**Background**

Demolition and recycling crews who run mini excavators of 1.5 to 4 t sort rubble, timber and scrap by the piece. A bucket cannot pick single items, and a fixed grab forces the driver to move the whole machine to line up. They need a rotating sorting grapple with two shells.

**Goals**

- Hold 70 litres with the shells closed.
- Press with 18 kN between the blades, and carry 500 kg.
- Take objects 750 mm wide.
- Close within 2 s.
- Turn endlessly both ways at 8 rpm or more, with at least 1.5 kNm. The slewing drive must stand 2 kNm.
- Give way, in either direction, when the grapple is forced round.
- Last 3,000 hours at 100 grips an hour, half of them at full pressure.

**Constraints**

- Yearly volume: 250.
- Mass at most 200 kg. Fully open: at most 900 mm high, 1,150 mm long and 500 mm wide.
- Carrier coupler, class 05: 188 mm between the bracket's plates, a 50 mm throat at the rear, and a front seat of 16 mm radius, 201 mm ahead of the throat and 70 mm lower.
- Grip supply: 300 bar, 25 L/min, two M20 x 1.5 connections. Slewing supply: 150 bar, 10 L/min, two M16 x 1.5 connections. There is no electrical supply.
- Outdoor work in mud, dust, rain and falling rubble, with daily greasing. It is not lifting gear for slung loads.
- The maker cuts, bends, welds, machines and paints metal, and has outside suppliers for castings, forgings, mouldings, gears, heat treatment, plating and hydraulics.

**Design reasoning**

### What the loads ask

Three cases size the grapple.

- **Grip:** 18 kN between the blades, thousands of times.
- **One blade caught:** 18 kN sideways at a blade edge, up to 688 mm below the slewing bearing's balls as the shell swings, tilts the bearing with 18 x 0.688 = 12.4 kNm.
- **Forced slewing:** the ground turns the body against the drive.

At 100 grips an hour for 3,000 hours, half at full pressure, the welds see 150,000 full loads.

### Moving two shells together

| Choice | Option | Verdict |
|---|---|---|
| Grip | Two cylinders, one per shell | Twice the hoses, and the shells still need a link to meet in the middle |
| Grip | **One cylinder and a link** | Two hoses, and the shells are tied together |
| Slewing | Motor on the centre line | Needs about 860 cm³ per turn for 1.75 kNm, where four oil lines must pass |
| Slewing | Worm drive | Locks itself, so a forced turn lands on its teeth |
| Slewing | **Geared ring, motor at the side** | The centre stays open for oil, and the drive can be pushed back |

The hinges stand 396 mm apart. The cylinder's base sits on the right hinge pin and its rod pushes the left shell's levers. From that rod pin, a link runs down to an eye below the right hinge. Both cranks are 130 mm. Each shell swings 63°, and both arrive together.

### Choosing the bore

A 75 mm bore at 300 bar pushes with 30 x 4,418 = 132.5 kN.

- **Closed:** its lever on the left hinge is 105 mm, so the shells share 14.0 kNm. The right shell turns 0.63 times as fast as the left, and the tips lie 426 mm below the hinges: 13.97 / (1.63 x 0.426) = 20.1 kN.
- **Fully open:** 15.5 / (2.59 x 0.368) = 16.3 kN.

A 70 mm bore would give 17.5 kN even when closed. An 80 mm bore would reach 18.5 kN fully open. It would also raise every hinge load by 14% and, with the same wall, take 2.5 of the 4 mm between the swinging barrel and the oil block above it. We keep 75 for now, with its shortfall towards full opening, and ask the buyer before release: are 16.3 kN fully open and 18.6 kN half open, both before friction, enough? If not, the cylinder needs at least the 80 mm bore, tested for what friction leaves of its 18.5 kN, and the hinge seams must be strengthened, since weld life falls with the cube of the load: 210,000 / 1.14³ = 142,000 grips, short of 150,000.

The rod is 36 mm, narrower than its 38 mm eye, so the levers, 40 mm apart, pass clear of its chrome.

### Link, pins and body

With the shells open, the right shell needs 16.3 x 0.368 = 6.0 kNm through an 80 mm lever: 75 kN, or 37.4 kN in each of two bars. Beside the 35 mm bore an eye of R35 leaves 2 x 17.5 x 15 = 525 mm², or 71 MPa. The stress at the bore's edge is several times that, so the bars are cut from the blades' 15 mm wear plate.

With the shells closed, the hinges are pushed apart by 128 - 57 + 20 = 91 kN. Two 10 mm side walls carry this. The floor is cut away at its left end, so the walls can follow the hinge pins as they bend.

Greased bronze bushes run on hardened pins. A flag in a catch makes each hinge pin turn with its shell, so wear falls on the bushes.

### Turning without end

A 250 cm³ orbital motor gives about 510 Nm at 150 bar. Gears of 17 and 62 teeth, module 4, raise this to 1.75 kNm after losses. At 10 L/min the motor runs at about 37 rpm and the body at 10 rpm. The teeth carry 1,750 / 0.124 = 14 kN on a 37 mm face. That pushes hard on the pinion, so its hub runs in its own roller bearing, close below the teeth.

A four-point ball ring carries the body. We estimate its tilt capacity at 16 kNm. A caught blade asks 12.4 and adds 18 kN of side load, so the supplier must confirm both together before release.

A relief cartridge joins the two slewing lines and opens at 170 bar either way. Forced round, the body slips at about 2.9 kNm.

### Four oil lines through the middle

The swivel's 60 mm spindle turns with the body. It has four ring grooves between five seals. Its aluminium housing stays with the head, held by a stop in an open notch, so it is free of side load. Two steel blocks below lead the oil to four hoses:

- Grip: DN8, 350 bar, bent to R85 and R65, where 55 is the least allowed.
- Slewing: DN6, 225 bar, bent to R55 and R50, where 40 is the least allowed.

### What the main pieces are made of

At 250 a year, cut plate welded in jigs suits most pieces. Hinge bores, ring seats and the motor seat are cut after welding, because welding moves them.

| Pieces | Material | Process and what it asks |
|---|---|---|
| Blades, skins, shell sides, hook plates, link bars | Wear steel 450 HB | Laser; preheat before welding the thick plates; skins bent three times |
| Body walls, floor, top plate, head base, outer arms | S355 | Laser; tabs and cut-outs locate the plates |
| Levers, 30 mm thick | S355 | Plasma, milled, reamed after welding |
| Spine tubes, keel, screw blocks | S355 | Sawn stock |
| Hinge bosses | S355 | Turned, bored in line after welding |
| Hinge and link pins | 42CrMo4 | Turned, induction-hardened, ground |
| Pinion | 16MnCr5 | Turned, hobbed, case-hardened |
| Swivel spindle | 42CrMo4 | Turned, ground, chromed |
| Swivel housing | 7075-T6 | Turned, milled |
| Oil blocks | C45 | Milled; straight drillings only |
| Motor guard | S235 | Laser, folded |

We buy the slewing ring, motor, cylinder, pinion bearing, bushes, relief cartridge, seals, hoses, fittings and fasteners.

### Putting it together, and reaching it later

1. Weld, machine and paint the head, top plate, body and shells. Press in the bushes.
2. Pin the cylinder to the left shell and slide both into the body. Pass the link bars up through the floor's notch.
3. Offer up the right shell, push in the hinge pins and then the low link pin.
4. Build the ring, oil blocks and swivel on the top plate. Bolt it to the body with four M20 screws and add the head.
5. Fit the pinion and motor from below, connect the hoses and close the covers.

Eleven nipples take the daily grease. The relief cartridge comes out with the head in place, and the covers open onto the hoses.

### Does it meet the brief?

| Target | Verdict |
|---|---|
| 70 litres | To be tested; estimated at 73 |
| 18 kN at the blades | **Missed towards full opening: 16.3 kN there.** To be tested from half open, 18.6 kN, to closed, 20.1 kN, since friction still takes its share |
| 500 kg | **Missed as long as a burst hose can drop the load.** The grip itself is to be tested; at 0.2 friction the weakest grip holds 2 x 0.2 x 16.3 = 6.5 kN against 4.9 |
| Objects 750 mm wide | Met: 876 mm between the side plates' toes, 980 between the blades |
| Close in 2 s | Met: 136 mm at 94 mm/s is 1.45 s |
| 8 rpm, 1.5 kNm, endless | Endless turning met. Speed and torque to be tested: 10 rpm and 1.75 kNm leave out the losses in the oil lines |
| Stand 2 kNm | To be tested; 16 kN on the teeth |
| Give way both ways | To be tested at 170 bar; the teeth then carry 2,900 / 0.124 = 23 kN |
| 150,000 full grips | To be tested; hinge seams estimated at 210,000 central grips. Off-centre grips and the pins must be worked out first |
| 200 kg | Met: the pieces add up to about 178 kg |
| 900 x 1,150 x 500 mm | Met: 818 high, 1,010 long, about 420 wide |
| Coupler and supplies | Met: 188 mm between the hook plates, throat 2 x 25 = 50 mm, front seat R16, 201 mm ahead and 70 mm lower; two M20 x 1.5 and two M16 x 1.5; nothing electrical |
| Mud, dust, rain and rubble | To be tested; V-rings seal the slewing ring and the swivel, and a guard covers the motor |
| 250 a year | Not shown: no piece needs its own mould or die, but the welding and machining hours per grapple are still to be worked out |

Weak spots that stay open:

- The rod pin bends to about 610 MPa if the rod's load spreads over its eye and the others act at mid-width. With the shell's load at its levers, the same sum gives the right hinge pin about 900 MPa when closed, while 42CrMo4 yields at about 750. The real load sharing and the fatigue of all these pins must be worked out before release, and any pin that falls short made thicker. They also need strain gauges on the first grapple.
- The grapple has no slewing brake. The carrier's valve and trapped oil hold it against turning. The motor leaks a little, so we must ask the buyer whether slow creep on a slope matters; if so, it needs a brake.
- The grip hoses pass their neighbours with only a few millimetres, so their routing must be checked over the full stroke.
- The relief cartridge's cavity must be checked against the supplier's sheet before housings are cut.

### A burst hose would drop the load

The grapple has no load-holding valve, so a burst hose can let 500 kg fall. Before release, a pilot-operated check valve must be built onto the cylinder's closing side, with a relief for when the shells are forced open; room must be made for it, since the hose end on today's port leaves only 4.5 mm to the body wall.

design.py (build123d, millimetres) builds the pieces and their assembly, and ends with product, the parts list, where each made piece names the folder of its shop programs. Part 1 of 3:

FILE: design.py
"""Rotating sorting and demolition grapple, 70 litres, for excavators of 1.5 to 4 t."""

from functools import cache
from math import acos, asin, atan2, cos, degrees, dist, hypot, pi, radians, sin, sqrt, tan

from build123d import *


def polar(radius, angle, centre=(0, 0)):
    return centre[0] + radius * cos(radians(angle)), centre[1] + radius * sin(radians(angle))


# ---------------------------------------------------------------- hinges and linkage
HINGE_X, HINGE_Z = 198, 368
PIN_D, PIN_PLAY, BUSH_D, BUSH_PRESS = 35, 0.08, 42, 0.06
BUSH_BORE = 35.1  # as sold; pressing closes it to 35.05, which leaves 0.13 on the pin
SIDE_PLAY = 1  # between eyes that share a pin
LEAD_IN = 0.5  # chamfer at seats and spigots
WELD_GAP = 0.2  # a side, where one plate lies in the cut-out of another; the beads are left off
CRANK = 130  # hinge to short pin, on both shells
CRANK_ANGLE = 47  # the left shell's crank above the horizontal
EYE_R, HUB_R = 35, 38

# ---------------------------------------------------------------- shells: x outward from the hinge, y up, z along the pin
SHELL_W = 400
BLADE_X, BLADE_H, BLADE_T = 292, 110, 15
BEVEL_H, BEVEL_T = 20, 8
SWING = degrees(atan2(BLADE_X, HINGE_Z) + asin(HINGE_X / hypot(BLADE_X, HINGE_Z)))  # until the blades meet
DRIVE_EYE = polar(CRANK, 180 - CRANK_ANGLE)
LINK_EYE = polar(CRANK, CRANK_ANGLE + SWING - 180)  # makes both shells arrive together
TUBE_AT, TUBE_D, TUBE_WALL, TUBE_L = (96, 53), 70, 12.5, 390
TUBE_RING_R = 55
SIDE_T, SIDE_OUT = 8, 190
SIDE_BACK, SIDE_BACK_R = (20, -150), 272
SIDE_BELLY, SIDE_BELLY_R = (28, -155), 160
SIDE_TOE, SIDE_HEEL = (240, -318), -344
SIDE_HOLES, SIDE_HOLE_D = [(158, 15), (232, -115), (258, -282)], 9
SKIN_T, SKIN_R = 6, 20
SKIN_W = 2 * (SIDE_OUT - SIDE_T)
SKIN_LIFT = 37  # outer face over the tube's centre
SKIN_SLOPES = (15, 50, 70, 90)
SKIN_FIRST, SKIN_SECOND, SKIN_END = 64, 124, -290
SKIN_TAB_AT, SKIN_TAB_L = -204, 22
SLOT_W, SLOT_L, SLOT_PITCH, SLOT_COUNT = 34, 92, 83, 4
SLOT_STARTS = (15, 18, 12)  # from the corner above each row; the first keeps clear of its bend
ARM_T, ARM_Y, ARM_WAIST_R = 10, 118, 70
LEVER_T, LEVER_Y = 30, 35
LEVER_DIP, LEVER_DIP_R = (22, 190), 100
LEVER_WAISTS = (200, 120, 150)  # inner, outer, upper
PIPE_D, PIPE_WALL, PIPE_L, PIPE_FOOT, PIPE_HOLE = 18, 4.5, 160, 24, 18.25  # leads grease from above down to the low pin
PIPE_ANGLE = degrees(atan2(TUBE_AT[1] - LINK_EYE[1], TUBE_AT[0] - LINK_EYE[0]) + asin((TUBE_D + PIPE_D) / 2 / dist(TUBE_AT, LINK_EYE)))  # its top lies against the spine tube
DRIVE_NIPPLE_ANGLE = 80
FLAG_T, FLAG_R, FLAG_TAIL, FLAG_TAIL_R, FLAG_ANGLE = 8, 25, 36, 11, 25
CATCH_R, CATCH_PLAY = 21, 0.5
STUB_D, STUB_L = 20, 14
ARM_OUT = ARM_Y + ARM_T / 2
NUT_D, NUT_PITCH, NUT_AF, NUT_H, NUT_HEX_H = 30, 2, 46, 24, 15  # DIN 979 M30 x 2
RELIEF_D, RELIEF_W = 27, 4
SHANK_L, THREAD_L = 2 * ARM_OUT - 1, 34  # the shank ends inside the rear arm, clear of the disc spring
DISC_D, DISC_BORE, DISC_T, DISC_H = 63, 31, 3.5, 4.9  # DIN 2093 A 63, free height
DISC_SET = 0.15  # at least: the nut goes on from there to its next slot, up to 0.5
COTTER_D, COTTER_L = 6, 50
COTTER_Y = ARM_OUT + DISC_H - DISC_SET + (NUT_HEX_H + NUT_H) / 2  # halfway up the slots, so the welded shell may be 1.5 wider or narrower

# ---------------------------------------------------------------- link and cylinder
PIN_A = (-HINGE_X - DRIVE_EYE[0], HINGE_Z + DRIVE_EYE[1])
PIN_B = (HINGE_X + LINK_EYE[0], HINGE_Z + LINK_EYE[1])
LINK_L, LINK_W, LINK_EYE_R, LINK_BLEND = dist(PIN_A, PIN_B), 48, EYE_R, 80
LINK_T = BLADE_T  # the bars are cut from the blades' wear plate
LINK_TILT = degrees(atan2(PIN_B[1] - PIN_A[1], PIN_B[0] - PIN_A[0]))
LINK_IN = LEVER_Y + LEVER_T / 2 + SIDE_PLAY
LINK_OUT = LINK_IN + LINK_T
TIE_AT, TIE_D, TIE_TAP = 118, 30, 22  # from the low eye
SHORT_L, SHORT_HEAD_D, SHORT_HEAD_T, SHORT_STUB_L = 2 * LINK_OUT + 3, 50, 6, 4
GREASE_GROOVE_W, GREASE_GROOVE_DEEP = 4, 1.5
LOCK_AT, LOCK_D, LOCK_FLANGE_D, LOCK_FLANGE_T, LOCK_PLAY = 29, 16, 26, 3, 0.2
KEEPER_L, KEEPER_W, KEEPER_T, KEEPER_R, KEEPER_PLAY = 36, 46, 6, 4, 0.5  # the upper pin's locking plate
KEEPER_SLOT_X, KEEPER_SCREWS, DRIVE_PIN_TAIL = PIN_D / 2 - 7, [(35, -12.5), (35, 12.5)], 12
EYE_W = 2 * (LEVER_Y - LEVER_T / 2 - SIDE_PLAY)
SLEEVE_D, SLEEVE_BORE, SLEEVE_L = 56, 44, 2 * LEVER_Y - LEVER_T
CYL_BORE, CYL_ROD, CYL_D, CYL_STROKE = 75, 36, 88, 140  # for 18 kN between the blades; the rod is narrower than its eye, so the levers pass clear of its chrome
CYL_NECK, CYL_SHOULDER, CYL_FLOOR, CYL_PISTON, CYL_NOSE = 45, 62, 78, 30, 280  # from the base pin
CYL_CLOSED = dist(PIN_A, (HINGE_X, HINGE_Z))
CYL_TILT = degrees(atan2(DRIVE_EYE[1], HINGE_X - PIN_A[0]))
CYL_TRAVEL = dist(polar(CRANK, CRANK_ANGLE + SWING), (2 * HINGE_X, 0)) - CYL_CLOSED
HOSE_FACE = 38  # all four grip ports lie this far in front of the middle, so their hoses run midway between link and wall
CYL_PORTS = [(56, 0, -HOSE_FACE), (78, 52, -HOSE_FACE)]  # closing, opening: G3/8
GRIP_BENDS, SLEW_BENDS = (85, 65), (55, 50)  # the hoses' radii

# ---------------------------------------------------------------- body: the walls are drawn with x across and y above the floor
WALL_T, WALL_OUT = 10, 105  # the side walls carry the pull between the hinges
BODY_BOTTOM, BODY_TOP, BODY_TOP_X, BODY_SLOPE = 330, 550, 150, 16.5
BODY_HALF_W = ARM_Y - ARM_T / 2 - SIDE_PLAY
FLOOR_T, FLOOR_X, FLOOR_NOTCH_X, FLOOR_NOTCH_W = 6, 175, -38, 190
FLOOR_RELIEF_L, FLOOR_RELIEF_R = 90, 60  # the left end runs out softly, so that the walls can follow the hinge pin as it bends
KEEL, KEEL_L, KEEL_X = 20, 170, -48
END_T, END_L, END_DROP = 6, 150, 1
WINDOW_W, WINDOW_TOP, WINDOW_R = 174, 18, 30
TAB_L, TABS = 20, (45, 105)  # down the slope
BOSS_D, BOSS_L = 75, BODY_HALF_W - LINK_IN
BOSS_NIPPLE_Y, BOSS_NIPPLE_ANGLE, BOSS_SPOT_D, BOSS_SPOT_R = 87, 60, 20, 32
BLOCK_W, BLOCK_L, BLOCK_H = 38, 40, 30
CORNER_X, CORNER_Y = 125, 100  # 4 x M20
OPENING_W, OPENING_Z, OPENING_H, OPENING_R = 170, 465, 94, 25
REAR_OPENING_W, REAR_OPENING_Z, REAR_OPENING_H, REAR_OPENING_R = 192, 450, 60, 15  # for a spanner on the motor's hoses
NOTCH_W, DROP_W, DROP_Z = 84, 60, 382  # the motor's fittings drop in the notch, and the lower one on into a slot
COVER_T, COVER_X, COVER_FOOT_X, COVER_NECK_X = 4, 101, 97, 90
COVER_BOTTOM, COVER_KNEE, COVER_SHOULDER, COVER_TOP = 377, 410, 507, 546
COVER_SCREWS = [(x, z) for x in (-60, 60) for z in (403, 527)]
COVER_OUT = WALL_OUT + COVER_T
GUARD_T, GUARD_R = 2.5, 3
GUARD_X, GUARD_FLANGE_X, GUARD_BACK, GUARD_FACET = 76, 104, 214, 36
GUARD_BOTTOM, GUARD_TOP = 360, 548
GUARD_SCREWS = [(x, z) for x in (-92, 92) for z in (405, 495)]
DRAIN_D, PLATE_DRAIN = 6, (0, -56)  # let rain out of the slewing ring's middle and the guard

# ---------------------------------------------------------------- rotator
PLATE_T, PLATE_X, PLATE_Y, PLATE_R = 20, 149.5, 131, 24
PLATE_TOP = BODY_TOP + PLATE_T
MODULE, RING_TEETH, PINION_TEETH, BACKLASH = 4, 62, 17, 0.2
MOTOR_Y = MODULE * (RING_TEETH + PINION_TEETH) / 2
HOUSING_H, HEAD_GAP, RING_SCREWS = 40, 8, 16
INNER_BORE, INNER_PCD, BALL_PCD, BALL_D, BALLS, RACE_GAP = 125, 150, 186, 18, 30, 3
OUTER_PCD, COLLAR_D = 220, 236
RIM_Z = PLATE_TOP + HOUSING_H
SEAT_D, SEAT_DEEP, RECESS_BORE, RECESS_DEEP, RING_PLAY = 259, 3, 176, 2, 0.1  # the ring's seats in top plate and head are faced after welding, and centre its races
SEAT_Z = PLATE_TOP - SEAT_DEEP
TEETH_Z, BALL_Z, RING_GRIP = SEAT_Z + 2, SEAT_Z + 19, 28
INNER_H, OUTER_H = RIM_Z - SEAT_Z, RIM_Z + HEAD_GAP + RECESS_DEEP - TEETH_Z
FILLER_D, FILLER_PLAY = 258, 0.5  # seat of a V-ring 250 L
HOUSING_R, HOUSING_T, HOUSING_GAP = 136.5, 6, 17.5  # half the gap at the pinion, degrees
HOOD_R, HOOD_T, HOOD_LID_T, HOOD_LEG = 41, 4, 3, 27.5
HOOD_NIPPLE_ANGLE, HOOD_NIPPLE_Z = 60, 18  # greases the teeth and the pinion's bearing
PILOT_D, PILOT_H, MOTOR_HOLES, MOTOR_FLANGE_T = 82.55, 6.35, 106.4, 18  # SAE A, two bolts
MOTOR_W, MOTOR_L, SHAFT_D, SHAFT_L, SHAFT_COLLAR_D, SHAFT_COLLAR_H = 92, 165, 32, 68, 35, 11.5
PAD_T, PAD_STOCK, PAD_R, PAD_EAR_R = 16, 4, 50, 14  # the stock is faced off after welding
MOTOR_PORTS = [(18, -45), (18, -82)]  # G1/2
KEY_W, KEY_H, KEY_L, KEY_DEEP, KEYWAY_DEEP, KEY_Z = 10, 8, 45, 5, 3.3, 41  # DIN 6885 A
BEARING_BORE, BEARING_D, BEARING_W, BEARING_LIP_D = 50, 80, 16, 77  # NUP1010: k5 on the hub, J7 in the plate between a lip and the spacer
SPACER_D, SPACER_BORE, SPACER_L = PILOT_D - 0.25, 72, 9.5  # stands on the motor's pilot, in the pad's bore
PINION_SHOULDER_D, PINION_TEETH_Z, PINION_H = 56, TEETH_Z - BODY_TOP, 56  # from the hub's end

# ---------------------------------------------------------------- swivel and transfer blocks
SPINDLE_D, SPINDLE_PLAY, SPINDLE_Z, SPINDLE_H = 60, 0.08, 575, 110
GROOVE_W, GROOVE_DEEP, GROOVE_TOP, GROOVE_PITCH = 8, 2.5, 663, 21
RAMP_L, RAMP_DEEP = 2, 0.7  # 20 degrees at both edges of each groove, for the seals to pass
GROOVES = [GROOVE_TOP - GROOVE_PITCH * k for k in range(4)]  # close, open, slew right, slew left
SEALS = [GROOVE_TOP + GROOVE_PITCH * (0.5 - k) for k in range(5)]
SEAL_D, SEAL_W = 67.5, 3.2  # groove of a rotary slipper seal 60
OIL_D, OIL_R, OIL_ANGLES = 8, 19, (15, 195, 75, 255)
OILWAYS = [polar(OIL_R, a) for a in OIL_ANGLES]
LID_BOLTS = [polar(20, a) for a in (135, 315)]
LID_D, LID_T = 100, 7
ORING_BORE, ORING_CORD, ORING_SEAT = 11, 2.5, 2
DOWELS = [((0, 0), 8, 20), (polar(24, 160), 5, 16)]  # place, diameter, length: one centres the spindle, one clocks it
SWIVEL_BOTTOM, SWIVEL_NECK_TOP, SWIVEL_SKIRT_TOP, SWIVEL_STEP, SWIVEL_TOP = 572, 579, 612, 652, 680
SWIVEL_NECK_D, SWIVEL_SKIRT_D, SWIVEL_D, SWIVEL_FLAT, SWIVEL_FLAT_FOOT, SWIVEL_SLOPE = 90, 122, 134, 48, 611, 40  # neck and skirt
TOP_WASHER_D, TOP_WASHER_T, FOOT_WASHER_D, WASHER_PLAY = 96, 4.5, 86, 0.5
FOOT_SEAT_D, FOOT_SEAT_H = FOOT_WASHER_D + 1, 19  # above the top plate's underside, so the swivel's end play holds at any thickness of the rolled plate
FOOT_SEAT_Z = BODY_TOP + FOOT_SEAT_H
RELIEF_Y, RELIEF_BORE = 52, 4  # the channel from the relief valve's side port to the lowest groove
MANIFOLD_W, MANIFOLD_H, MANIFOLD_SCREW, MANIFOLD_GRIP = 76, 53, 29, 33
MANIFOLD_STEP_W, MANIFOLD_STEP_H = 11, 9  # room for the cylinder as it swings up
GRIP_T, GRIP_REAR, GRIP_H, GRIP_SCREW_Y = 66, 24, 45, 16
PORT_LEVELS, SLEW_LEVEL = (-24, -43), -22  # under the top plate: closing, opening; both slew ports
PORT_PLACES = (50, 14)  # from the grip block's joint face: the ports stand 41 apart, for a spanner through the right window
GRIP_MID = sum(PORT_LEVELS) / 2
G14, G38, G12 = (13.157, 1.337), (16.662, 1.337), (20.955, 1.814)  # ISO 228 pipe threads


def rising(side, angle):
    return side * cos(radians(angle)), 0, sin(radians(angle))


# Swivel ports: middle of the spot face, way out, spot face's diameter, thread, passage's diameter and length
SWIVEL_PORTS = [((-47, -25, GROOVES[0]), rising(-1, 0), 32, G38, 8, 38), ((49, -25, 651), rising(1, 15), 32, G38, 8, 40),
                ((57, 18, 636), rising(1, 25), 24, G14, 6, 41), ((-58, 18, 627), rising(-1, 40), 24, G14, 6, 50)]
VALVE_AT, VALVE_WAY, VALVE_SPOT_D = (0, 60, 637), (0, cos(radians(35)), sin(radians(35))), 27
VALVE_THREAD, VALVE_THREAD_L, VALVE_CHAMBER, VALVE_FLOOR = (19.05, 25.4 / 16), 12.5, 18.2, 29.5  # the cartridge's two-port cavity SAE 08-2, 3/4-16 UNF, from its spot face
VALVE_SEAT_D, VALVE_SEAT_L, VALVE_SEAT_ANGLE = 20.65, 3, 15  # the O-ring's seat at its mouth, ISO 11926-1
NOSE_D, NOSE_DRILL, NOSE_FROM, NOSE_TO, NOSE_LEAD = 12.7, 12.4, 20.7, 29, 1  # the reamed seat of its nose seal, with a 30 degree lead-in
VALVE_STUD, VALVE_NOSE, VALVE_SIDE_PORT = 11.5, 27.8, 15.5  # the cartridge's thread, nose and side holes, from its shoulder
NOSE_PORT_RISE = 3  # the drilling from the cavity's floor lies this far above the axis, to meet the slew right groove

# ---------------------------------------------------------------- head: class 05 hook bracket
SLEW = 3
BASE_Z, BASE_T = RIM_Z + HEAD_GAP, 12
BASE_TOP = BASE_Z + BASE_T
BASE_Y, BASE_END_X, BASE_MID_X, BASE_HOLE_R = 153, 115, 139, 90
HOOK_T, HOOK_GAP = 20, 188
ARCH_Y, ARCH_JAMB, ARCH_H = 56, 50, 88
CROSS_T, FRONT_Y, FRONT_H, REAR_Y, REAR_H = 5, -86.5, 42, 144, 68  # inner faces
STOP_T, STOP_W, STOP_SCREW_H = 10, 15, 20
STOP_FINGER, STOP_TIP_Z, STOP_HEEL, STOP_ARM = (-60, -51), 602, 8, (613, 636)
STOP_SLOT_W, STOP_SLOT_Z, FORK_W, FORK_Y = 11, 603, 50, -63  # a fork on the base backs the stop's finger
RING_NIPPLE = polar(OUTER_PCD / 2, 270 - 180 / RING_SCREWS)
LABEL_L, LABEL_W, LABEL_T, LABEL_Z = 94, 52, 1, 33
LABEL_RIVETS = [(x, y) for x in (-42, 42) for y in (-21, 21)]
FRAME_W, FRAME_T, FRAME_PLAY = 4, 3, 0.5  # the rim that guards the head's type plate
GUARD_LABEL_Z = 470

CLEAR = {6: 6.6, 8: 9, 10: 11, 12: 13.5, 20: 22}
PITCH = {6: 1, 8: 1.25, 10: 1.5, 12: 1.75, 20: 2.5}
SINK = {6: 13.6, 12: 27}  # for ISO 10642 heads
PLAIN_WASHER = (16, 8.4, 1.6)  # M8: outside, bore, height
LOCK_WASHERS = {8: (13.5, 8.7, 2.5), 10: (16.6, 10.7, 2.5), 12: (19.5, 13, 2.5), 20: (39, 21.4, 3.4)}  # each wedge-lock pair is one ring
UP, DOWN, FRONT, REAR = (0, 0, 1), (0, 0, -1), (0, -1, 0), (0, 1, 0)
ON_BASE = (Align.CENTER, Align.CENTER, Align.MIN)
HANGING = (Align.CENTER, Align.CENTER, Align.MAX)


# ================================================================ sketch and hole helpers
def belt(*circles):
    """The face inside tangents drawn anticlockwise round circles (x, y, r); r is negative for a hollow and 0 for a corner."""
    runs = []
    for (ax, ay, ar), (bx, by, br) in zip(circles, circles[1:] + circles[:1]):
        normal = degrees(atan2(by - ay, bx - ax) - acos(round((ar - br) / hypot(bx - ax, by - ay), 12)))
        runs.append((polar(ar, normal, (ax, ay)), polar(br, normal, (bx, by)), normal))
    with BuildSketch() as sketch:
        with BuildLine():
            for (x, y, r), (_, arrive, first), (leave, end, last) in zip(circles, runs[-1:] + runs[:-1], runs):
                if r:
                    turn = (last - first) % 360 if r > 0 else -((first - last) % 360)
                    ThreePointArc(arrive, polar(r, first + turn / 2, (x, y)), leave)
                if dist(leave, end) > 1e-4:
                    Line(leave, end)
        make_face()
    return sketch.sketch


def waist(a, b, radius):
    """The hollow of that radius which touches circles a and b, on the right of the way from a to b."""
    span, to_a, to_b = dist(a[:2], b[:2]), a[2] + radius, b[2] + radius
    angle = atan2(b[1] - a[1], b[0] - a[0]) - acos((span**2 + to_a**2 - to_b**2) / (2 * span * to_a))
    return *polar(to_a, degrees(angle), a), -radius


def drilled(at, along, d, depth, **more):
    return dict(at=list(at), along=list(along), d=d, depth=depth, **more)


def tapped(at, along, thread, depth, spare=None):
    """A tapped hole; thread is a coarse size or (diameter, pitch). The drill goes on by spare."""
    d, pitch = thread if isinstance(thread, tuple) else (thread, PITCH[thread])
    return drilled(at, along, round(d - pitch, 1), depth + (3 * pitch if spare is None else spare), tap=d, pitch=pitch, tap_depth=depth)


def hole_room(hole):
    """What drill and tap take away, with the drill's point of 118 degrees."""
    r, depth = hole["d"] / 2, hole["depth"]
    mouth = [(hole["tap"] / 2, 0), (hole["tap"] / 2, hole["tap_depth"]), (r, hole["tap_depth"])] if "tap" in hole else [(r, 0)]
    with BuildPart() as room:
        with BuildSketch(Plane.XZ):
            Polygon((0, 0), *mouth, (r, depth), (0, depth + r / tan(radians(59))), align=None)
        revolve(axis=Axis.Z)
    return Plane(hole["at"], z_dir=hole["along"]) * room.part


def bore(points, d, thickness):
    """Bores through a plate that lies about z = 0, with a lead-in at each end."""
    r, z = d / 2, thickness / 2
    with BuildPart() as room:
        with BuildSketch(Plane.XZ):
            Polygon((0, -z), (r + LEAD_IN, -z), (r, LEAD_IN - z), (r, z - LEAD_IN), (r + LEAD_IN, z), (0, z), align=None)
        revolve(axis=Axis.Z)
    return [Pos(*p) * room.part for p in points]


def drill(holes):
    for hole in holes:
        add(hole_room(hole), mode=Mode.SUBTRACT)


def through(points, thickness, thread):
    """Tapped holes through a plate that lies about z = 0."""
    return [tapped((*p, thickness / 2), DOWN, thread, thickness + 2.5 * PITCH[thread]) for p in points]


def back(way):
    return tuple(-v for v in way)


def gear_outline(teeth, phase=0):
    """Involute teeth of 20 degrees; the first tooth stands at the angle phase."""
    pitch_r = MODULE * teeth / 2
    base_r, tip_r, root_r = pitch_r * cos(radians(20)), pitch_r + MODULE, pitch_r - 1.25 * MODULE
    involute = lambda r: degrees(tan(acos(base_r / r)) - acos(base_r / r))
    half = lambda r: 90 / teeth - degrees(BACKLASH / 2 / pitch_r) + involute(pitch_r) - involute(max(r, base_r))
    foot_r = max(base_r, root_r)
    radii = [foot_r + (tip_r - foot_r) * (k / 5) ** 1.5 for k in range(6)]
    with BuildSketch() as sketch:
        with BuildLine():
            for k in range(teeth):
                mid = phase + 360 * k / teeth
                for side in (-1, 1):
                    Spline(*[polar(r, mid + side * half(r)) for r in radii])
                    if foot_r > root_r:
                        Line(polar(root_r, mid + side * half(root_r)), polar(foot_r, mid + side * half(foot_r)))
                ThreePointArc(*[polar(tip_r, mid + side * half(tip_r)) for side in (-1, 0, 1)])
                ThreePointArc(*[polar(root_r, mid + a) for a in (half(root_r), 180 / teeth, 360 / teeth - half(root_r))])
        make_face()
    return sketch.sketch


def folded(corners, inner_r, thickness):
    """The section of a bent plate: corners follow its left face, and the metal lies to the right."""
    ways = [atan2(b[1] - a[1], b[0] - a[0]) for a, b in zip(corners, corners[1:])]
    left, right = [(*corners[0], 0)], [(*polar(thickness, degrees(ways[0]) - 90, corners[0]), 0)]
    for corner, first, last in zip(corners[1:], ways, ways[1:]):
        turn = (degrees(last - first) + 180) % 360 - 180
        r = inner_r if turn > 0 else -inner_r - thickness
        centre = polar(r / cos(radians(turn / 2)), degrees(first) + turn / 2 + 90, corner)
        left.append((*centre, -r))
        right.append((*centre, r + thickness))
    return belt(*right, (*polar(thickness, degrees(ways[-1]) - 90, corners[-1]), 0), (*corners[-1], 0), *left[::-1])


NIPPLE_THREAD, NIPPLE_DEEP = (10, 1), 5.5
HUB, TUBE_RING = (0, 0, HUB_R), (*TUBE_AT, TUBE_RING_R)
TUBE_HOLE_R = TUBE_D / 2 + WELD_GAP


# ================================================================ shells
def skin_corners():
    """The skin's outer face from the tube to the blade."""
    foot = polar(SKIN_LIFT, 90 - SKIN_SLOPES[0], TUBE_AT)
    start = polar(sqrt((TUBE_D / 2) ** 2 - (SKIN_LIFT - SKIN_T) ** 2) + WELD_GAP, -SKIN_SLOPES[0], foot)
    first = polar(SKIN_FIRST, -SKIN_SLOPES[0], foot)
    second = polar(SKIN_SECOND, -SKIN_SLOPES[1], first)
    third = polar((BLADE_X - second[0]) / cos(radians(SKIN_SLOPES[2])), -SKIN_SLOPES[2], second)
    return [start, first, second, third, (BLADE_X, SKIN_END)]


SKIN_NOTCH_L, SKIN_NOTCH_GAP = 31, 7  # the arms' rings pass here, with room for their welds
SKIN_NOTCHES = [(side * y, t + 2 * SKIN_NOTCH_GAP) for side in (-1, 1) for y, t in ((ARM_Y, ARM_T), (LEVER_Y, LEVER_T))]


def make_skin():
    corners = skin_corners()
    flats = [Plane((*p, 0), x_dir=(*polar(1, -a), 0), z_dir=(*polar(1, 90 - a), 0)) for p, a in zip(corners, SKIN_SLOPES)]
    with BuildPart() as part:
        extrude(folded(corners, SKIN_R, SKIN_T), amount=SKIN_W / 2, both=True)
        with Locations((BLADE_X - SKIN_T / 2, SKIN_TAB_AT)):
            Box(SKIN_T, SKIN_TAB_L, 2 * SIDE_OUT)
        for flat, start in zip(flats[1:], SLOT_STARTS):
            with BuildSketch(flat):
                with Locations((start + SLOT_L / 2, 0)), GridLocations(0, SLOT_PITCH, 1, SLOT_COUNT):
                    SlotOverall(SLOT_L, SLOT_W)
            extrude(amount=2 * SKIN_T, both=True, mode=Mode.SUBTRACT)
        with BuildSketch(flats[0]):
            for y, width in SKIN_NOTCHES:
                with Locations((0, y)):
                    RectangleRounded(2 * SKIN_NOTCH_L, width, SKIN_NOTCH_GAP)
        extrude(amount=2 * SKIN_T, both=True, mode=Mode.SUBTRACT)
    return part.part


def make_side_plate():
    with BuildPart() as part:
        with BuildSketch():
            add(belt((*SIDE_TOE, 0), (BLADE_X, SIDE_HEEL, 0), (*SIDE_BACK, SIDE_BACK_R), (*TUBE_AT, TUBE_RING_R + 1), (*SIDE_BELLY, -SIDE_BELLY_R)))
            with Locations(TUBE_AT):
                Circle(TUBE_HOLE_R, mode=Mode.SUBTRACT)
            with Locations(*SIDE_HOLES):
                Circle(SIDE_HOLE_D / 2, mode=Mode.SUBTRACT)
            with Locations((BLADE_X, SKIN_TAB_AT)):
                Rectangle(2 * (SKIN_T + WELD_GAP), SKIN_TAB_L + 2 * WELD_GAP, mode=Mode.SUBTRACT)
        extrude(amount=SIDE_T / 2, both=True)
    return part.part


def make_spine_tube():
    with BuildPart() as part:
        Cylinder(TUBE_D / 2, TUBE_L)
        Hole(TUBE_D / 2 - TUBE_WALL)
    return part.part


def make_blade():
    """Lies flat: the edge runs along x at y = 0, the inner face is z = 0."""
    with BuildPart() as part:
        with BuildSketch(Plane.YZ):
            Polygon((0, 0), (BLADE_H, 0), (BLADE_H, BLADE_T), (BEVEL_H, BLADE_T), (0, BLADE_T - BEVEL_T), align=None)
        extrude(amount=SHELL_W / 2, both=True)
    return part.part


def arm_plate(outline, thickness, eye=None, holes=()):
    """An arm or lever: it sits on the tube and the hinge pin, and may have a bushed eye."""
    with BuildPart() as part:
        extrude(outline, amount=thickness / 2, both=True)
        with Locations(TUBE_AT):
            Hole(TUBE_HOLE_R)
        add(bore([(0, 0)], PIN_D, thickness) + bore([eye] if eye else [], BUSH_D, thickness), mode=Mode.SUBTRACT)
        drill(holes)
    return part.part


def make_outer_arm():
    return arm_plate(belt(HUB, waist(HUB, TUBE_RING, ARM_WAIST_R), TUBE_RING, waist(TUBE_RING, HUB, ARM_WAIST_R)), ARM_T)


DRIVE_NIPPLE_WAY = (*polar(1, DRIVE_NIPPLE_ANGLE), 0)
DRIVE_NIPPLE = (*polar(EYE_R, DRIVE_NIPPLE_ANGLE, DRIVE_EYE), 0)
DRIVE_LEVER_HOLES = [tapped(DRIVE_NIPPLE, back(DRIVE_NIPPLE_WAY), NIPPLE_THREAD, 8, spare=10)]


def make_drive_lever():
    return arm_plate(belt(HUB, TUBE_RING, (*LEVER_DIP, -LEVER_DIP_R), (*DRIVE_EYE, EYE_R)), LEVER_T, DRIVE_EYE, DRIVE_LEVER_HOLES)


def make_link_lever():
    eye, (inner, outer, upper) = (*LINK_EYE, EYE_R), LEVER_WAISTS
    return arm_plate(belt(HUB, waist(HUB, eye, inner), eye, waist(eye, TUBE_RING, outer), TUBE_RING, waist(TUBE_RING, HUB, upper)), LEVER_T, LINK_EYE)


SLEEVE_HOLES = [drilled((SLEEVE_D / 2, 0, SLEEVE_L / 2), (-1, 0, 0), PIPE_HOLE, SLEEVE_D / 4)]
PIPE_HOLES = [tapped((0, 0, PIPE_L / 2), DOWN, NIPPLE_THREAD, 8)]


def make_spacer_sleeve():
    """Welded all round between the link levers' eyes: a shut grease chamber for both bushes. The grease pipe stands in the hole on +x."""
    with BuildPart() as part:
        Cylinder(SLEEVE_D / 2, SLEEVE_L, align=ON_BASE)
        Hole(SLEEVE_BORE / 2)
        drill(SLEEVE_HOLES)
    return part.part


def make_grease_pipe():
    with BuildPart() as part:
        Cylinder(PIPE_D / 2, PIPE_L)
        Hole(PIPE_D / 2 - PIPE_WALL)
        drill(PIPE_HOLES)
    return part.part


def make_pin_flag():
    with BuildPart() as part:
        root, tail = (0, 0, FLAG_R), (FLAG_TAIL, 0, FLAG_TAIL_R)
        extrude(belt(root, waist(root, tail, 30), tail, waist(tail, root, 30)), amount=FLAG_T / 2, both=True)
        Hole(STUB_D / 2 + WELD_GAP)
    return part.part


def make_flag_catch():
    """A horseshoe round the flag's tail: the pin turns with the shell."""
    with BuildPart() as part:
        with BuildSketch():
            Circle(CATCH_R)
            Circle(FLAG_TAIL_R + CATCH_PLAY, mode=Mode.SUBTRACT)
            Rectangle(CATCH_R, 2 * CATCH_R, align=(Align.MAX, Align.CENTER), mode=Mode.SUBTRACT)
        extrude(amount=FLAG_T / 2, both=True)
    return part.part


CENTRE_D = 5
HINGE_PIN_HOLES = [drilled((NUT_D / 2, 0, ARM_OUT + COTTER_Y), (-1, 0, 0), COTTER_D, NUT_D + 2)]


def make_hinge_pin():
    """z = 0 is the shoulder that the flag is welded against."""
    r, end = (PIN_D - PIN_PLAY) / 2, SHANK_L + THREAD_L
    with BuildPart() as part:
        with BuildSketch(Plane.XZ):
            Polygon((0, CENTRE_D / 2 - STUB_L), (CENTRE_D / 2, -STUB_L), (STUB_D / 2 - 1, -STUB_L), (STUB_D / 2, 1 - STUB_L), (STUB_D / 2, 0), (r, 0),
                    (r, SHANK_L - 1), (r - 1, SHANK_L), (RELIEF_D / 2, SHANK_L), (RELIEF_D / 2, SHANK_L + RELIEF_W), (NUT_D / 2, SHANK_L + RELIEF_W),
                    (NUT_D / 2, end - 1.5), (NUT_D / 2 - 1.5, end), (0, end), align=None)
        revolve(axis=Axis.Z)
        drill(HINGE_PIN_HOLES)
    return part.part


# ================================================================ link
LINK_BAR_HOLES = [*through(KEEPER_SCREWS, LINK_T, 10), *through([(LINK_L - LOCK_AT, 0)], LINK_T, 8)]
TIE_SEAT = (LINK_L - TIE_AT, 0, LINK_T / 2)
TIE_HOLES = [tapped((0, 0, side * LINK_IN), (0, 0, -side), 12, TIE_TAP) for side in (-1, 1)]


def make_link_bar():
    """Its outer face is +z."""
    with BuildPart() as part:
        with BuildSketch() as outline:
            Rectangle(LINK_L, LINK_W, align=(Align.MIN, Align.CENTER))
            with Locations((0, 0), (LINK_L, 0)):
                Circle(LINK_EYE_R)
            fillet([v for v in outline.vertices() if abs(abs(v.Y) - LINK_W / 2) < 0.01], LINK_BLEND)
        extrude(amount=LINK_T / 2, both=True)
        add(bore([(0, 0), (LINK_L, 0)], PIN_D, LINK_T), mode=Mode.SUBTRACT)
        drill(LINK_BAR_HOLES)
        with Locations(TIE_SEAT):
            CounterSinkHole(CLEAR[12] / 2, SINK[12] / 2, counter_sink_angle=90)
    return part.part


def make_link_tie():
    with BuildPart() as part:
        Cylinder(TIE_D / 2, 2 * LINK_IN)
        drill(TIE_HOLES)
    return part.part


def make_drive_pin():
    """Joins rod, left levers and link. z = 0 is the rear bar's outer face; the locking plate lies in the slot on +x."""
    r, tail = (PIN_D - PIN_PLAY) / 2, -DRIVE_PIN_TAIL
    with BuildPart() as part:
        with BuildSketch(Plane.XZ):
            Polygon((0, tail + CENTRE_D / 2), (CENTRE_D / 2, tail), (r - 1, tail), (r, tail + 1), (r, SHORT_L - 2), (r - 2, SHORT_L), (CENTRE_D / 2, SHORT_L), (0, SHORT_L - CENTRE_D / 2), align=None)
        revolve(axis=Axis.Z)
        with Locations((KEEPER_SLOT_X, 0)):
            Box(PIN_D, PIN_D, KEEPER_T + KEEPER_PLAY, align=(Align.MIN, Align.CENTER, Align.MAX), mode=Mode.SUBTRACT)
    return part.part


def make_locking_plate():
    """In the drive pin's frame."""
    with BuildPart() as part:
        with BuildSketch():
            with Locations((KEEPER_SLOT_X + KEEPER_PLAY + KEEPER_L / 2, 0)):
                RectangleRounded(KEEPER_L, KEEPER_W, KEEPER_R)
            with Locations(*KEEPER_SCREWS):
                Circle(CLEAR[10] / 2, mode=Mode.SUBTRACT)
        extrude(amount=-KEEPER_T)
    return part.part


GREASE_GROOVE_Z = (LINK_OUT - LEVER_Y, LINK_OUT + LEVER_Y)


def make_short_pin():
    """Joins link and right levers. z = 0 is the head's underside. A groove on the unloaded flank leads grease from the spacer sleeve into the ring groove of each bush."""
    r, head = (PIN_D - PIN_PLAY) / 2, SHORT_HEAD_D / 2
    with BuildPart() as part:
        with BuildSketch(Plane.XZ):
            Polygon((0, -SHORT_HEAD_T - SHORT_STUB_L), (STUB_D / 2, -SHORT_HEAD_T - SHORT_STUB_L), (STUB_D / 2, -SHORT_HEAD_T), (head, -SHORT_HEAD_T), (head, 0), (r, 0),
                    (r, SHORT_L - 2), (r - 2, SHORT_L), (CENTRE_D / 2, SHORT_L), (0, SHORT_L - CENTRE_D / 2), align=None)
        revolve(axis=Axis.Z)
        with Locations((LOCK_AT, 0)):
            Cylinder(LOCK_D / 2 + LOCK_PLAY, SHORT_HEAD_T, align=HANGING, mode=Mode.SUBTRACT)
        with BuildSketch(Plane.XZ.offset(GREASE_GROOVE_DEEP - PIN_D / 2)):
            with Locations((0, LINK_OUT)):
                SlotCenterToCenter(2 * LEVER_Y, GREASE_GROOVE_W, rotation=90)
        extrude(amount=-2 * GREASE_GROOVE_DEEP, mode=Mode.SUBTRACT)
    return part.part


def make_locking_collar():
    """Stands in the notch of the short pin's head and reaches over it."""
    with BuildPart() as part:
        Cylinder(LOCK_D / 2, SHORT_HEAD_T + LOCK_PLAY, align=ON_BASE)
        with Locations((0, 0, SHORT_HEAD_T + LOCK_PLAY)):
            Cylinder(LOCK_FLANGE_D / 2, LOCK_FLANGE_T, align=ON_BASE)
        Hole(CLEAR[8] / 2)
    return part.part


def ring(outer, inner, height):
    with BuildPart() as part:
        Cylinder(outer / 2, height, align=ON_BASE)
        Hole(inner / 2)
    return part.part


# ================================================================ body
FRONT_WALL_HOLES = through(COVER_SCREWS, WALL_T, 8)
REAR_WALL_HOLES = through(COVER_SCREWS + GUARD_SCREWS, WALL_T, 8)


def body_wall(opening, holes):
    """It ends just under the screw blocks' tops, so that the rotator is clamped on these alone."""
    foot, top = BODY_TOP_X + (BODY_TOP - HINGE_Z) * tan(radians(BODY_SLOPE)), polar(END_DROP, BODY_SLOPE - 90, (BODY_TOP_X, BODY_TOP))
    with BuildPart() as part:
        with BuildSketch():
            Polygon((0, BODY_BOTTOM), (FLOOR_X, BODY_BOTTOM), (FLOOR_X, HINGE_Z), (foot, HINGE_Z), top, (0, top[1]), align=None)
            with Locations(*[polar(s, BODY_SLOPE - 90, top) for s in TABS]):
                Rectangle(2 * END_T, TAB_L, rotation=BODY_SLOPE)
            with Locations((HINGE_X, HINGE_Z)):
                Circle(BOSS_D / 2 + WELD_GAP, mode=Mode.SUBTRACT)
            with Locations((CORNER_X, BODY_TOP)):
                Rectangle(BLOCK_W + 2 * WELD_GAP, 2 * BLOCK_H, mode=Mode.SUBTRACT)
            mirror(about=Plane.YZ)
            add(opening, mode=Mode.SUBTRACT)
        extrude(amount=WALL_T / 2, both=True)
        drill(holes)
    return part.part


def make_body_front_wall():
    with BuildSketch() as opening:
        with Locations((0, OPENING_Z)):
            RectangleRounded(OPENING_W, OPENING_H, OPENING_R)
    return body_wall(opening.sketch, FRONT_WALL_HOLES)


def make_body_rear_wall():
    with BuildSketch() as opening:
        with Locations((0, REAR_OPENING_Z)):
            RectangleRounded(REAR_OPENING_W, REAR_OPENING_H, REAR_OPENING_R)
        with Locations((0, BODY_TOP)):
            Rectangle(NOTCH_W, 2 * (BODY_TOP - REAR_OPENING_Z))
        with Locations((MOTOR_PORTS[1][0], DROP_Z + DROP_W / 2)):
            Circle(DROP_W / 2)
            Rectangle(DROP_W, DROP_W / 2, align=(Align.CENTER, Align.MIN))
    return body_wall(opening.sketch, REAR_WALL_HOLES)


def make_end_wall():
    """x across the body, y down the slope; the side walls' tabs show in its slots."""
    with BuildPart() as part:
        with BuildSketch():
            Rectangle(2 * BODY_HALF_W, END_L, align=(Align.CENTER, Align.MIN))
            with Locations((0, END_L)):
                RectangleRounded(WINDOW_W, 2 * (END_L - WINDOW_TOP), WINDOW_R, mode=Mode.SUBTRACT)
            with Locations(*[(side * (WALL_OUT - WALL_T / 2), s) for side in (-1, 1) for s in TABS]):
                Rectangle(WALL_T + 2 * WELD_GAP, TAB_L + 2 * WELD_GAP, mode=Mode.SUBTRACT)
        extrude(amount=END_T / 2, both=True)
    return part.part


def make_body_floor():
    with BuildPart() as part:
        with BuildSketch():
            Rectangle(2 * FLOOR_X, 2 * BODY_HALF_W)
            with Locations((FLOOR_X, 0)):
                RectangleRounded(2 * (FLOOR_X - FLOOR_NOTCH_X), FLOOR_NOTCH_W, 6, mode=Mode.SUBTRACT)  # the link bars go in and swing through it
            with Locations((-FLOOR_X, 0)):
                RectangleRounded(2 * FLOOR_RELIEF_L, FLOOR_NOTCH_W, FLOOR_RELIEF_R, mode=Mode.SUBTRACT)
        extrude(amount=FLOOR_T / 2, both=True)
    return part.part


def make_keel():
    with BuildPart() as part:
        Box(KEEL, KEEL_L, KEEL)
    return part.part


def make_screw_block():
    with BuildPart() as part:
        Box(BLOCK_W, BLOCK_L, BLOCK_H)
        Hole(20 / 2)  # M20
    return part.part


BOSS_NIPPLE_Z = BODY_HALF_W - BOSS_NIPPLE_Y
BOSS_HOLES = [tapped((BOSS_SPOT_R, 0, BOSS_NIPPLE_Z), (-1, 0, 0), NIPPLE_THREAD, 8, spare=7)]


def make_hinge_boss():
    """z = 0 is the outer end; the nipple is sunk on the +x side."""
    with BuildPart() as part:
        Cylinder(BOSS_D / 2, BOSS_L, align=ON_BASE)
        Hole(BUSH_D / 2)
        chamfer(part.edges().filter_by(GeomType.CIRCLE), 1)
        with Locations(Plane.YZ.offset(BOSS_SPOT_R)), Locations((0, BOSS_NIPPLE_Z)):
            Cylinder(BOSS_SPOT_D / 2, 10, align=ON_BASE, mode=Mode.SUBTRACT)
        drill(BOSS_HOLES)
    return part.part


def cover_outline():
    with BuildSketch() as outline:
        Polygon((0, COVER_BOTTOM), (COVER_FOOT_X, COVER_BOTTOM), (COVER_X, COVER_KNEE), (COVER_X, COVER_SHOULDER), (COVER_NECK_X, COVER_SHOULDER), (COVER_NECK_X, COVER_TOP), (0, COVER_TOP), align=None)
        mirror(about=Plane.YZ)
        fillet([v for v in outline.vertices() if abs(v.X) > 1], 4)
        with Locations(*COVER_SCREWS):
            Circle(CLEAR[8] / 2, mode=Mode.SUBTRACT)
    return outline.sketch


def make_front_cover():
    with BuildPart() as part:
        extrude(cover_outline(), amount=COVER_T / 2, both=True)
    return part.part


def make_rear_cover():
    with BuildPart() as part:
        with BuildSketch():
            add(cover_outline())
            with Locations(*GUARD_SCREWS):
                Circle(CLEAR[8] / 2, mode=Mode.SUBTRACT)
            split(bisect_by=Plane.YZ.offset(NOTCH_W / 2))  # under the guard the cover is in two halves, which come off beside the motor
        extrude(amount=COVER_T / 2, both=True)
    return part.part


def guard_corners():
    """The guard's outer face from flange to flange, seen from above."""
    half = [(GUARD_FLANGE_X, COVER_OUT + GUARD_T), (GUARD_X, COVER_OUT + GUARD_T), (GUARD_X, GUARD_BACK - GUARD_FACET), (GUARD_X - GUARD_FACET, GUARD_BACK)]
    return [(-x, y) for x, y in half] + half[::-1]


GUARD_RIVETS = [(y, GUARD_LABEL_Z + x) for x, y in LABEL_RIVETS]
RIVET_D, RIVET_HOLE = 3, 3.2

def make_motor_guard():
    """z = 0 is the lower edge."""
    with BuildPart() as part:
        extrude(folded(guard_corners(), GUARD_R, GUARD_T), amount=GUARD_TOP - GUARD_BOTTOM, dir=UP)
        with BuildSketch(Plane.XZ):
            with Locations(*[(x, z - GUARD_BOTTOM) for x, z in GUARD_SCREWS]):
                Circle(CLEAR[8] / 2)
            with Locations(*[(x, z - GUARD_BOTTOM) for x, z in GUARD_RIVETS]):
                Circle(RIVET_HOLE / 2)
        extrude(amount=-GUARD_BACK - 1, mode=Mode.SUBTRACT)
    return part.part


def make_guard_floor():
    with BuildPart() as part:
        with BuildSketch() as outline:
            Polygon(*guard_corners()[-2:0:-1], align=None)
            offset(amount=-GUARD_T - WELD_GAP)
            fillet(outline.vertices(), GUARD_R + 1)
            with Locations((0, MOTOR_Y)):
                Circle(DRAIN_D / 2, mode=Mode.SUBTRACT)
        extrude(amount=GUARD_T / 2, both=True)
    return part.part


# ================================================================ rotator
CORNER_SCREWS = [(x * CORNER_X, y * CORNER_Y) for x in (-1, 1) for y in (-1, 1)]
INNER_SCREWS = [polar(INNER_PCD / 2, 360 * (k + 0.5) / RING_SCREWS) for k in range(RING_SCREWS)]
OUTER_SCREWS = [polar(OUTER_PCD / 2, 360 * k / RING_SCREWS) for k in range(RING_SCREWS)]
MOTOR_SCREWS = [(side * MOTOR_HOLES / 2, 0) for side in (-1, 1)]
MANIFOLD_SCREWS = [(x * MANIFOLD_SCREW, y * MANIFOLD_SCREW) for x in (-1, 1) for y in (-1, 1)]
RING_SPIGOT_D, RECESS_D = INNER_BORE - RING_PLAY, COLLAR_D + RING_PLAY


def make_top_plate():
    """z = 0 is the underside. The ring's seat is sunk round a spigot for the inner race; the tail carries the motor."""
    with BuildPart() as part:
        with BuildSketch():
            RectangleRounded(2 * PLATE_X, 2 * PLATE_Y, PLATE_R)
            Circle(HOUSING_R)
            Polygon(*guard_corners()[-2:0:-1], align=None)
        extrude(amount=PLATE_T)
        Hole(SPINDLE_D / 2)
        with Locations((0, MOTOR_Y)):
            Hole(BEARING_LIP_D / 2)
            Cylinder(BEARING_D / 2, BEARING_W, align=ON_BASE, mode=Mode.SUBTRACT)
        chamfer([wire.edge() for wire in part.faces().sort_by(Axis.Z)[0].inner_wires()], LEAD_IN)
        with BuildSketch(Plane.XZ):
            r, floor = RING_SPIGOT_D / 2, PLATE_T - SEAT_DEEP
            Polygon((r, floor), (SEAT_D / 2, floor), (SEAT_D / 2, PLATE_T), (r - LEAD_IN, PLATE_T), (r, PLATE_T - LEAD_IN), align=None)
        revolve(axis=Axis.Z, mode=Mode.SUBTRACT)
        with Locations((0, 0, FOOT_SEAT_H)):
            Cylinder(FOOT_SEAT_D / 2, PLATE_T, align=ON_BASE, mode=Mode.SUBTRACT)
        for points, d in ((CORNER_SCREWS, CLEAR[20]), (INNER_SCREWS, 10), (MANIFOLD_SCREWS, 8), ([PLATE_DRAIN], DRAIN_D)):
            with Locations(*points):
                Hole(d / 2)
    return part.part


def oval_flange(radius, ear_radius):
    ears = [(*p, ear_radius) for p in MOTOR_SCREWS]
    return belt(ears[0], (0, 0, radius), ears[1], (0, 0, radius))


PAD_HOLES = [tapped((*p, PAD_T), DOWN, 12, PAD_T + PAD_STOCK + 2.5 * PITCH[12]) for p in MOTOR_SCREWS]


def make_motor_pad():
    """z = 0 is the face that the motor's flange bears on."""
    with BuildPart() as part:
        extrude(oval_flange(PAD_R, PAD_EAR_R), amount=PAD_T, dir=UP)
        Hole(PILOT_D / 2)
        chamfer(part.faces().sort_by(Axis.Z)[0].inner_wires()[0].edge(), LEAD_IN)
        drill(PAD_HOLES)
    return part.part


def make_bearing_spacer():
    return ring(SPACER_D, SPACER_BORE, SPACER_L)


def make_ring_housing():
    with BuildPart() as part:
        with BuildSketch(Plane.XZ):
            with Locations((HOUSING_R, 0)):
                Rectangle(HOUSING_T, HOUSING_H, align=(Align.MAX, Align.MIN))
        revolve(axis=Axis.Z, revolution_arc=360 - 2 * HOUSING_GAP)
    return part.part


HOOD_NIPPLE, HOOD_NIPPLE_WAY = (*polar(HOOD_R + HOOD_T, HOOD_NIPPLE_ANGLE), HOOD_NIPPLE_Z), (*polar(1, HOOD_NIPPLE_ANGLE), 0)
HOOD_HOLES = [tapped(HOOD_NIPPLE, back(HOOD_NIPPLE_WAY), NIPPLE_THREAD, HOOD_T + 3)]


def make_pinion_hood():
    with BuildPart() as part:
        with BuildSketch():
            with Locations((0, -HOOD_R)):
                SlotCenterToCenter(2 * HOOD_R, 2 * (HOOD_R + HOOD_T), rotation=90)
                SlotCenterToCenter(2 * HOOD_R, 2 * HOOD_R, rotation=90, mode=Mode.SUBTRACT)
            with Locations((0, -HOOD_LEG)):
                Rectangle(4 * HOOD_R, 4 * HOOD_R, align=(Align.CENTER, Align.MAX), mode=Mode.SUBTRACT)
        extrude(amount=HOUSING_H - HOOD_LID_T)
        drill(HOOD_HOLES)
    return part.part


def make_pinion_lid():
    """Its tongue closes the gap in the rim that the large V-ring runs on."""
    with BuildPart() as part:
        with BuildSketch():
            with Locations((0, MOTOR_Y - HOOD_R)):
                SlotCenterToCenter(2 * HOOD_R, 2 * (HOOD_R + HOOD_T), rotation=90)
            Circle(HOUSING_R + WELD_GAP, mode=Mode.SUBTRACT)
            Polygon((0, 0), *[polar(HOUSING_R + 8, 90 + side * (HOUSING_GAP - 0.1)) for side in (-1, 1)], align=None)
            Circle(HOUSING_R - HOUSING_T, mode=Mode.SUBTRACT)
        extrude(amount=HOOD_LID_T / 2, both=True)
    return part.part


PINION_HUB_D, PINION_BORE = BEARING_BORE + 0.02, SHAFT_D + 0.02


def make_pinion():
    """z = 0 is the hub's end; a tooth and the keyway lie on +x."""
    with BuildPart() as part:
        Cylinder(PINION_HUB_D / 2, BEARING_W, align=ON_BASE)
        with Locations((0, 0, BEARING_W)):
            Cylinder(PINION_SHOULDER_D / 2, PINION_TEETH_Z - BEARING_W, align=ON_BASE)
        with BuildSketch(Plane.XY.offset(PINION_TEETH_Z)) as teeth:
            add(gear_outline(PINION_TEETH))
            fillet(teeth.vertices().group_by(lambda v: round(hypot(v.X, v.Y), 2))[0], MODULE / 2)
        extrude(amount=PINION_H - PINION_TEETH_Z, dir=UP)
        Hole(PINION_BORE / 2)
        chamfer(part.edges().group_by(Axis.Z)[0], 1)
        Box(SHAFT_D / 2 + KEYWAY_DEEP, KEY_W, 3 * PINION_H, align=(Align.MIN, Align.CENTER, Align.CENTER), mode=Mode.SUBTRACT)
    return part.part


def make_filler_ring():
    """Lies captive on the outer race's teeth, just under the head, which bears on the race's collar alone."""
    return ring(FILLER_D, COLLAR_D + FILLER_PLAY, HEAD_GAP)


# ================================================================ swivel
SPINDLE_HOLES = [*[drilled((*p, 0), UP, OIL_D, z - SPINDLE_Z + 3) for p, z in zip(OILWAYS, GROOVES)],
                 *[drilled((*polar(SPINDLE_D / 2 - GROOVE_DEEP, a), z - SPINDLE_Z), (*polar(-1, a), 0), 6, SPINDLE_D / 2 - GROOVE_DEEP - OIL_R) for a, z in zip(OIL_ANGLES, GROOVES)],
                 *[drilled((*p, 0), UP, d + 0.1, length / 2 + 1) for p, d, length in DOWELS]]


def make_swivel_spindle():
    r, ramp = (SPINDLE_D - SPINDLE_PLAY) / 2, GROOVE_W / 2 + RAMP_L
    with BuildPart() as part:
        with BuildSketch(Plane.XZ):
            Polygon((0, 0), (r, 0), (r, SPINDLE_H - 3), (r - 1, SPINDLE_H), (0, SPINDLE_H), align=None)  # the taper leads the seals on
            with Locations(*[(SPINDLE_D / 2, z - SPINDLE_Z) for z in GROOVES]):
                Rectangle(2 * GROOVE_DEEP, GROOVE_W, mode=Mode.SUBTRACT)
                Polygon((0, -ramp), (0, ramp), (-RAMP_DEEP, GROOVE_W / 2), (-RAMP_DEEP, -GROOVE_W / 2), align=None, mode=Mode.SUBTRACT)
        revolve(axis=Axis.Z)
        with Locations(*LID_BOLTS):
            Hole(CLEAR[8] / 2)
        drill(SPINDLE_HOLES)
    return part.part


PORT_DEEP = 12
PLUG_D, PLUG_L, PLUG_SEAT = 5, 5.5, 6  # expander plugs close the relief channel's two drillings, each in whole wall short of the crossing
RELIEF_PLUGS = [((0, RELIEF_Y, SWIVEL_NECK_TOP), DOWN), ((0, SWIVEL_SKIRT_D / 2, GROOVES[3]), REAR)]
NOSE_PORT = drilled(Plane(VALVE_AT, x_dir=(1, 0, 0), z_dir=VALVE_WAY).from_local_coords((0, -NOSE_PORT_RISE, -VALVE_FLOOR)), back(VALVE_WAY), RELIEF_BORE, 7)
RELIEF_HOLES = [hole for (at, way), length in zip(RELIEF_PLUGS, (44, 33)) for hole in (drilled(at, back(way), PLUG_D, PLUG_SEAT), drilled(at, back(way), RELIEF_BORE, length))]
SWIVEL_HOLES = [*[hole for at, way, _, thread, d, length in SWIVEL_PORTS for hole in (tapped(at, back(way), thread, PORT_DEEP, spare=2.5), drilled(at, back(way), d, length))],
                tapped(VALVE_AT, back(VALVE_WAY), VALVE_THREAD, VALVE_THREAD_L, spare=VALVE_CHAMBER - VALVE_THREAD_L)]
VALVE_SEAT_FOOT_D = VALVE_SEAT_D - 2 * VALVE_SEAT_L * tan(radians(VALVE_SEAT_ANGLE))


def make_swivel_housing():
    """Heights count from the floor, like those of its ports."""
    with BuildPart() as part:
        with BuildSketch(Plane.XZ):
            Polygon((SPINDLE_D / 2 + 1, SWIVEL_BOTTOM), (SWIVEL_NECK_D / 2 - 1, SWIVEL_BOTTOM), (SWIVEL_NECK_D / 2, SWIVEL_BOTTOM + 1), (SWIVEL_NECK_D / 2, SWIVEL_NECK_TOP), (SWIVEL_SKIRT_D / 2, SWIVEL_NECK_TOP),
                    (SWIVEL_SKIRT_D / 2, SWIVEL_SKIRT_TOP), (SWIVEL_D / 2, SWIVEL_SKIRT_TOP), (SWIVEL_D / 2, SWIVEL_TOP), (SPINDLE_D / 2, SWIVEL_TOP), (SPINDLE_D / 2, SWIVEL_BOTTOM + 1), align=None)
            with Locations(*[(SPINDLE_D / 2, z) for z in SEALS]):
                Rectangle(SEAL_D - SPINDLE_D, SEAL_W, mode=Mode.SUBTRACT)
        revolve(axis=Axis.Z)
        with Locations((0, -SWIVEL_FLAT - 15, SWIVEL_FLAT_FOOT), (0, SWIVEL_FLAT + 15, SWIVEL_STEP)):
            Box(SWIVEL_D, 30, SWIVEL_D, align=ON_BASE, mode=Mode.SUBTRACT)
        with Locations(*[Plane((side * SWIVEL_FLAT, 0, SWIVEL_TOP), x_dir=REAR, z_dir=rising(side, SWIVEL_SLOPE)) for side in (-1, 1)]):
            Box(SWIVEL_D, SWIVEL_D, 30, align=ON_BASE, mode=Mode.SUBTRACT)
        with BuildSketch(Plane.XZ.offset(SWIVEL_FLAT)):  # the notch for the stop is open at the top
            with Locations((0, SWIVEL_FLAT_FOOT)):
                SlotCenterToCenter(2 * (SWIVEL_FLAT_FOOT - STOP_SLOT_Z), STOP_SLOT_W, rotation=90)
        extrude(amount=SWIVEL_D / 2 - SWIVEL_FLAT, mode=Mode.SUBTRACT)
        for at, way, d, *_ in [*SWIVEL_PORTS, (VALVE_AT, VALVE_WAY, VALVE_SPOT_D)]:
            with Locations(Plane(at, z_dir=way)):
                Cylinder(d / 2, 35, align=ON_BASE, mode=Mode.SUBTRACT)
        drill([*SWIVEL_HOLES, NOSE_PORT, *RELIEF_HOLES])
        with BuildSketch(Plane(VALVE_AT, x_dir=(1, 0, 0), z_dir=Vector(VALVE_WAY).cross(Vector(1, 0, 0)))):
            r, mouth = NOSE_D / 2, NOSE_FROM - NOSE_LEAD / tan(radians(30))
            Polygon((0, 0), (VALVE_SEAT_D / 2, 0), (VALVE_SEAT_FOOT_D / 2, VALVE_SEAT_L), (r + NOSE_LEAD, VALVE_SEAT_L), (r + NOSE_LEAD, mouth), (r, NOSE_FROM), (r, NOSE_TO),
                    (NOSE_DRILL / 2, NOSE_TO), (NOSE_DRILL / 2, VALVE_FLOOR), (0, VALVE_FLOOR), align=None)
        revolve(axis=Axis(VALVE_AT, VALVE_WAY), mode=Mode.SUBTRACT)
    return part.part


LID_HOLES = [drilled((*p, LID_T), DOWN, CLEAR[8], LID_T + 1) for p in LID_BOLTS]


def make_swivel_lid():
    with BuildPart() as part:
        Cylinder(LID_D / 2, LID_T, align=ON_BASE)
        chamfer(part.edges().group_by(Axis.Z)[-1], 1)
        drill(LID_HOLES)
    return part.part


def make_top_washer():
    return ring(TOP_WASHER_D, SPINDLE_D + WASHER_PLAY, TOP_WASHER_T)


def make_foot_washer():
    return ring(FOOT_WASHER_D, SPINDLE_D + WASHER_PLAY, SWIVEL_BOTTOM - FOOT_SEAT_Z)


SPIGOT_H, HALF = SPINDLE_Z - BODY_TOP, MANIFOLD_W / 2
ORING_D, HEAD_BORE_D = ORING_BORE + 2 * ORING_CORD, 14
GRIP_WAYS = [(p[1], z) for p, z in zip(OILWAYS, PORT_LEVELS)]
GRIP_SCREWS = [(side * GRIP_SCREW_Y, GRIP_MID) for side in (-1, 1)]
SLEW_PORTS = [((OILWAYS[2][0], HALF, SLEW_LEVEL), REAR), ((-HALF, OILWAYS[3][1] + 3, SLEW_LEVEL), (-1, 0, 0))]
MANIFOLD_HOLES = [*[drilled((*p, SPIGOT_H), DOWN, OIL_D, SPIGOT_H - z + 2) for p, z in zip(OILWAYS, (*PORT_LEVELS, SLEW_LEVEL, SLEW_LEVEL))],
                  *[tapped((*p, SPIGOT_H), DOWN, 8, 16) for p in LID_BOLTS],
                  *[drilled((*p, SPIGOT_H), DOWN, d + 0.1, length / 2) for p, d, length in DOWELS],
                  *[drilled((HALF, y, z), (-1, 0, 0), OIL_D - 1, round(HALF - p[0])) for p, (y, z) in zip(OILWAYS, GRIP_WAYS)],
                  *[tapped((HALF, y, z), (-1, 0, 0), 8, 16) for y, z in GRIP_SCREWS],
                  *[tapped(at, back(way), G14, PORT_DEEP, spare=2.5) for at, way in SLEW_PORTS],
                  *[drilled(at, back(way), 6, length) for (at, way), length in zip(SLEW_PORTS, (20, 33))]]
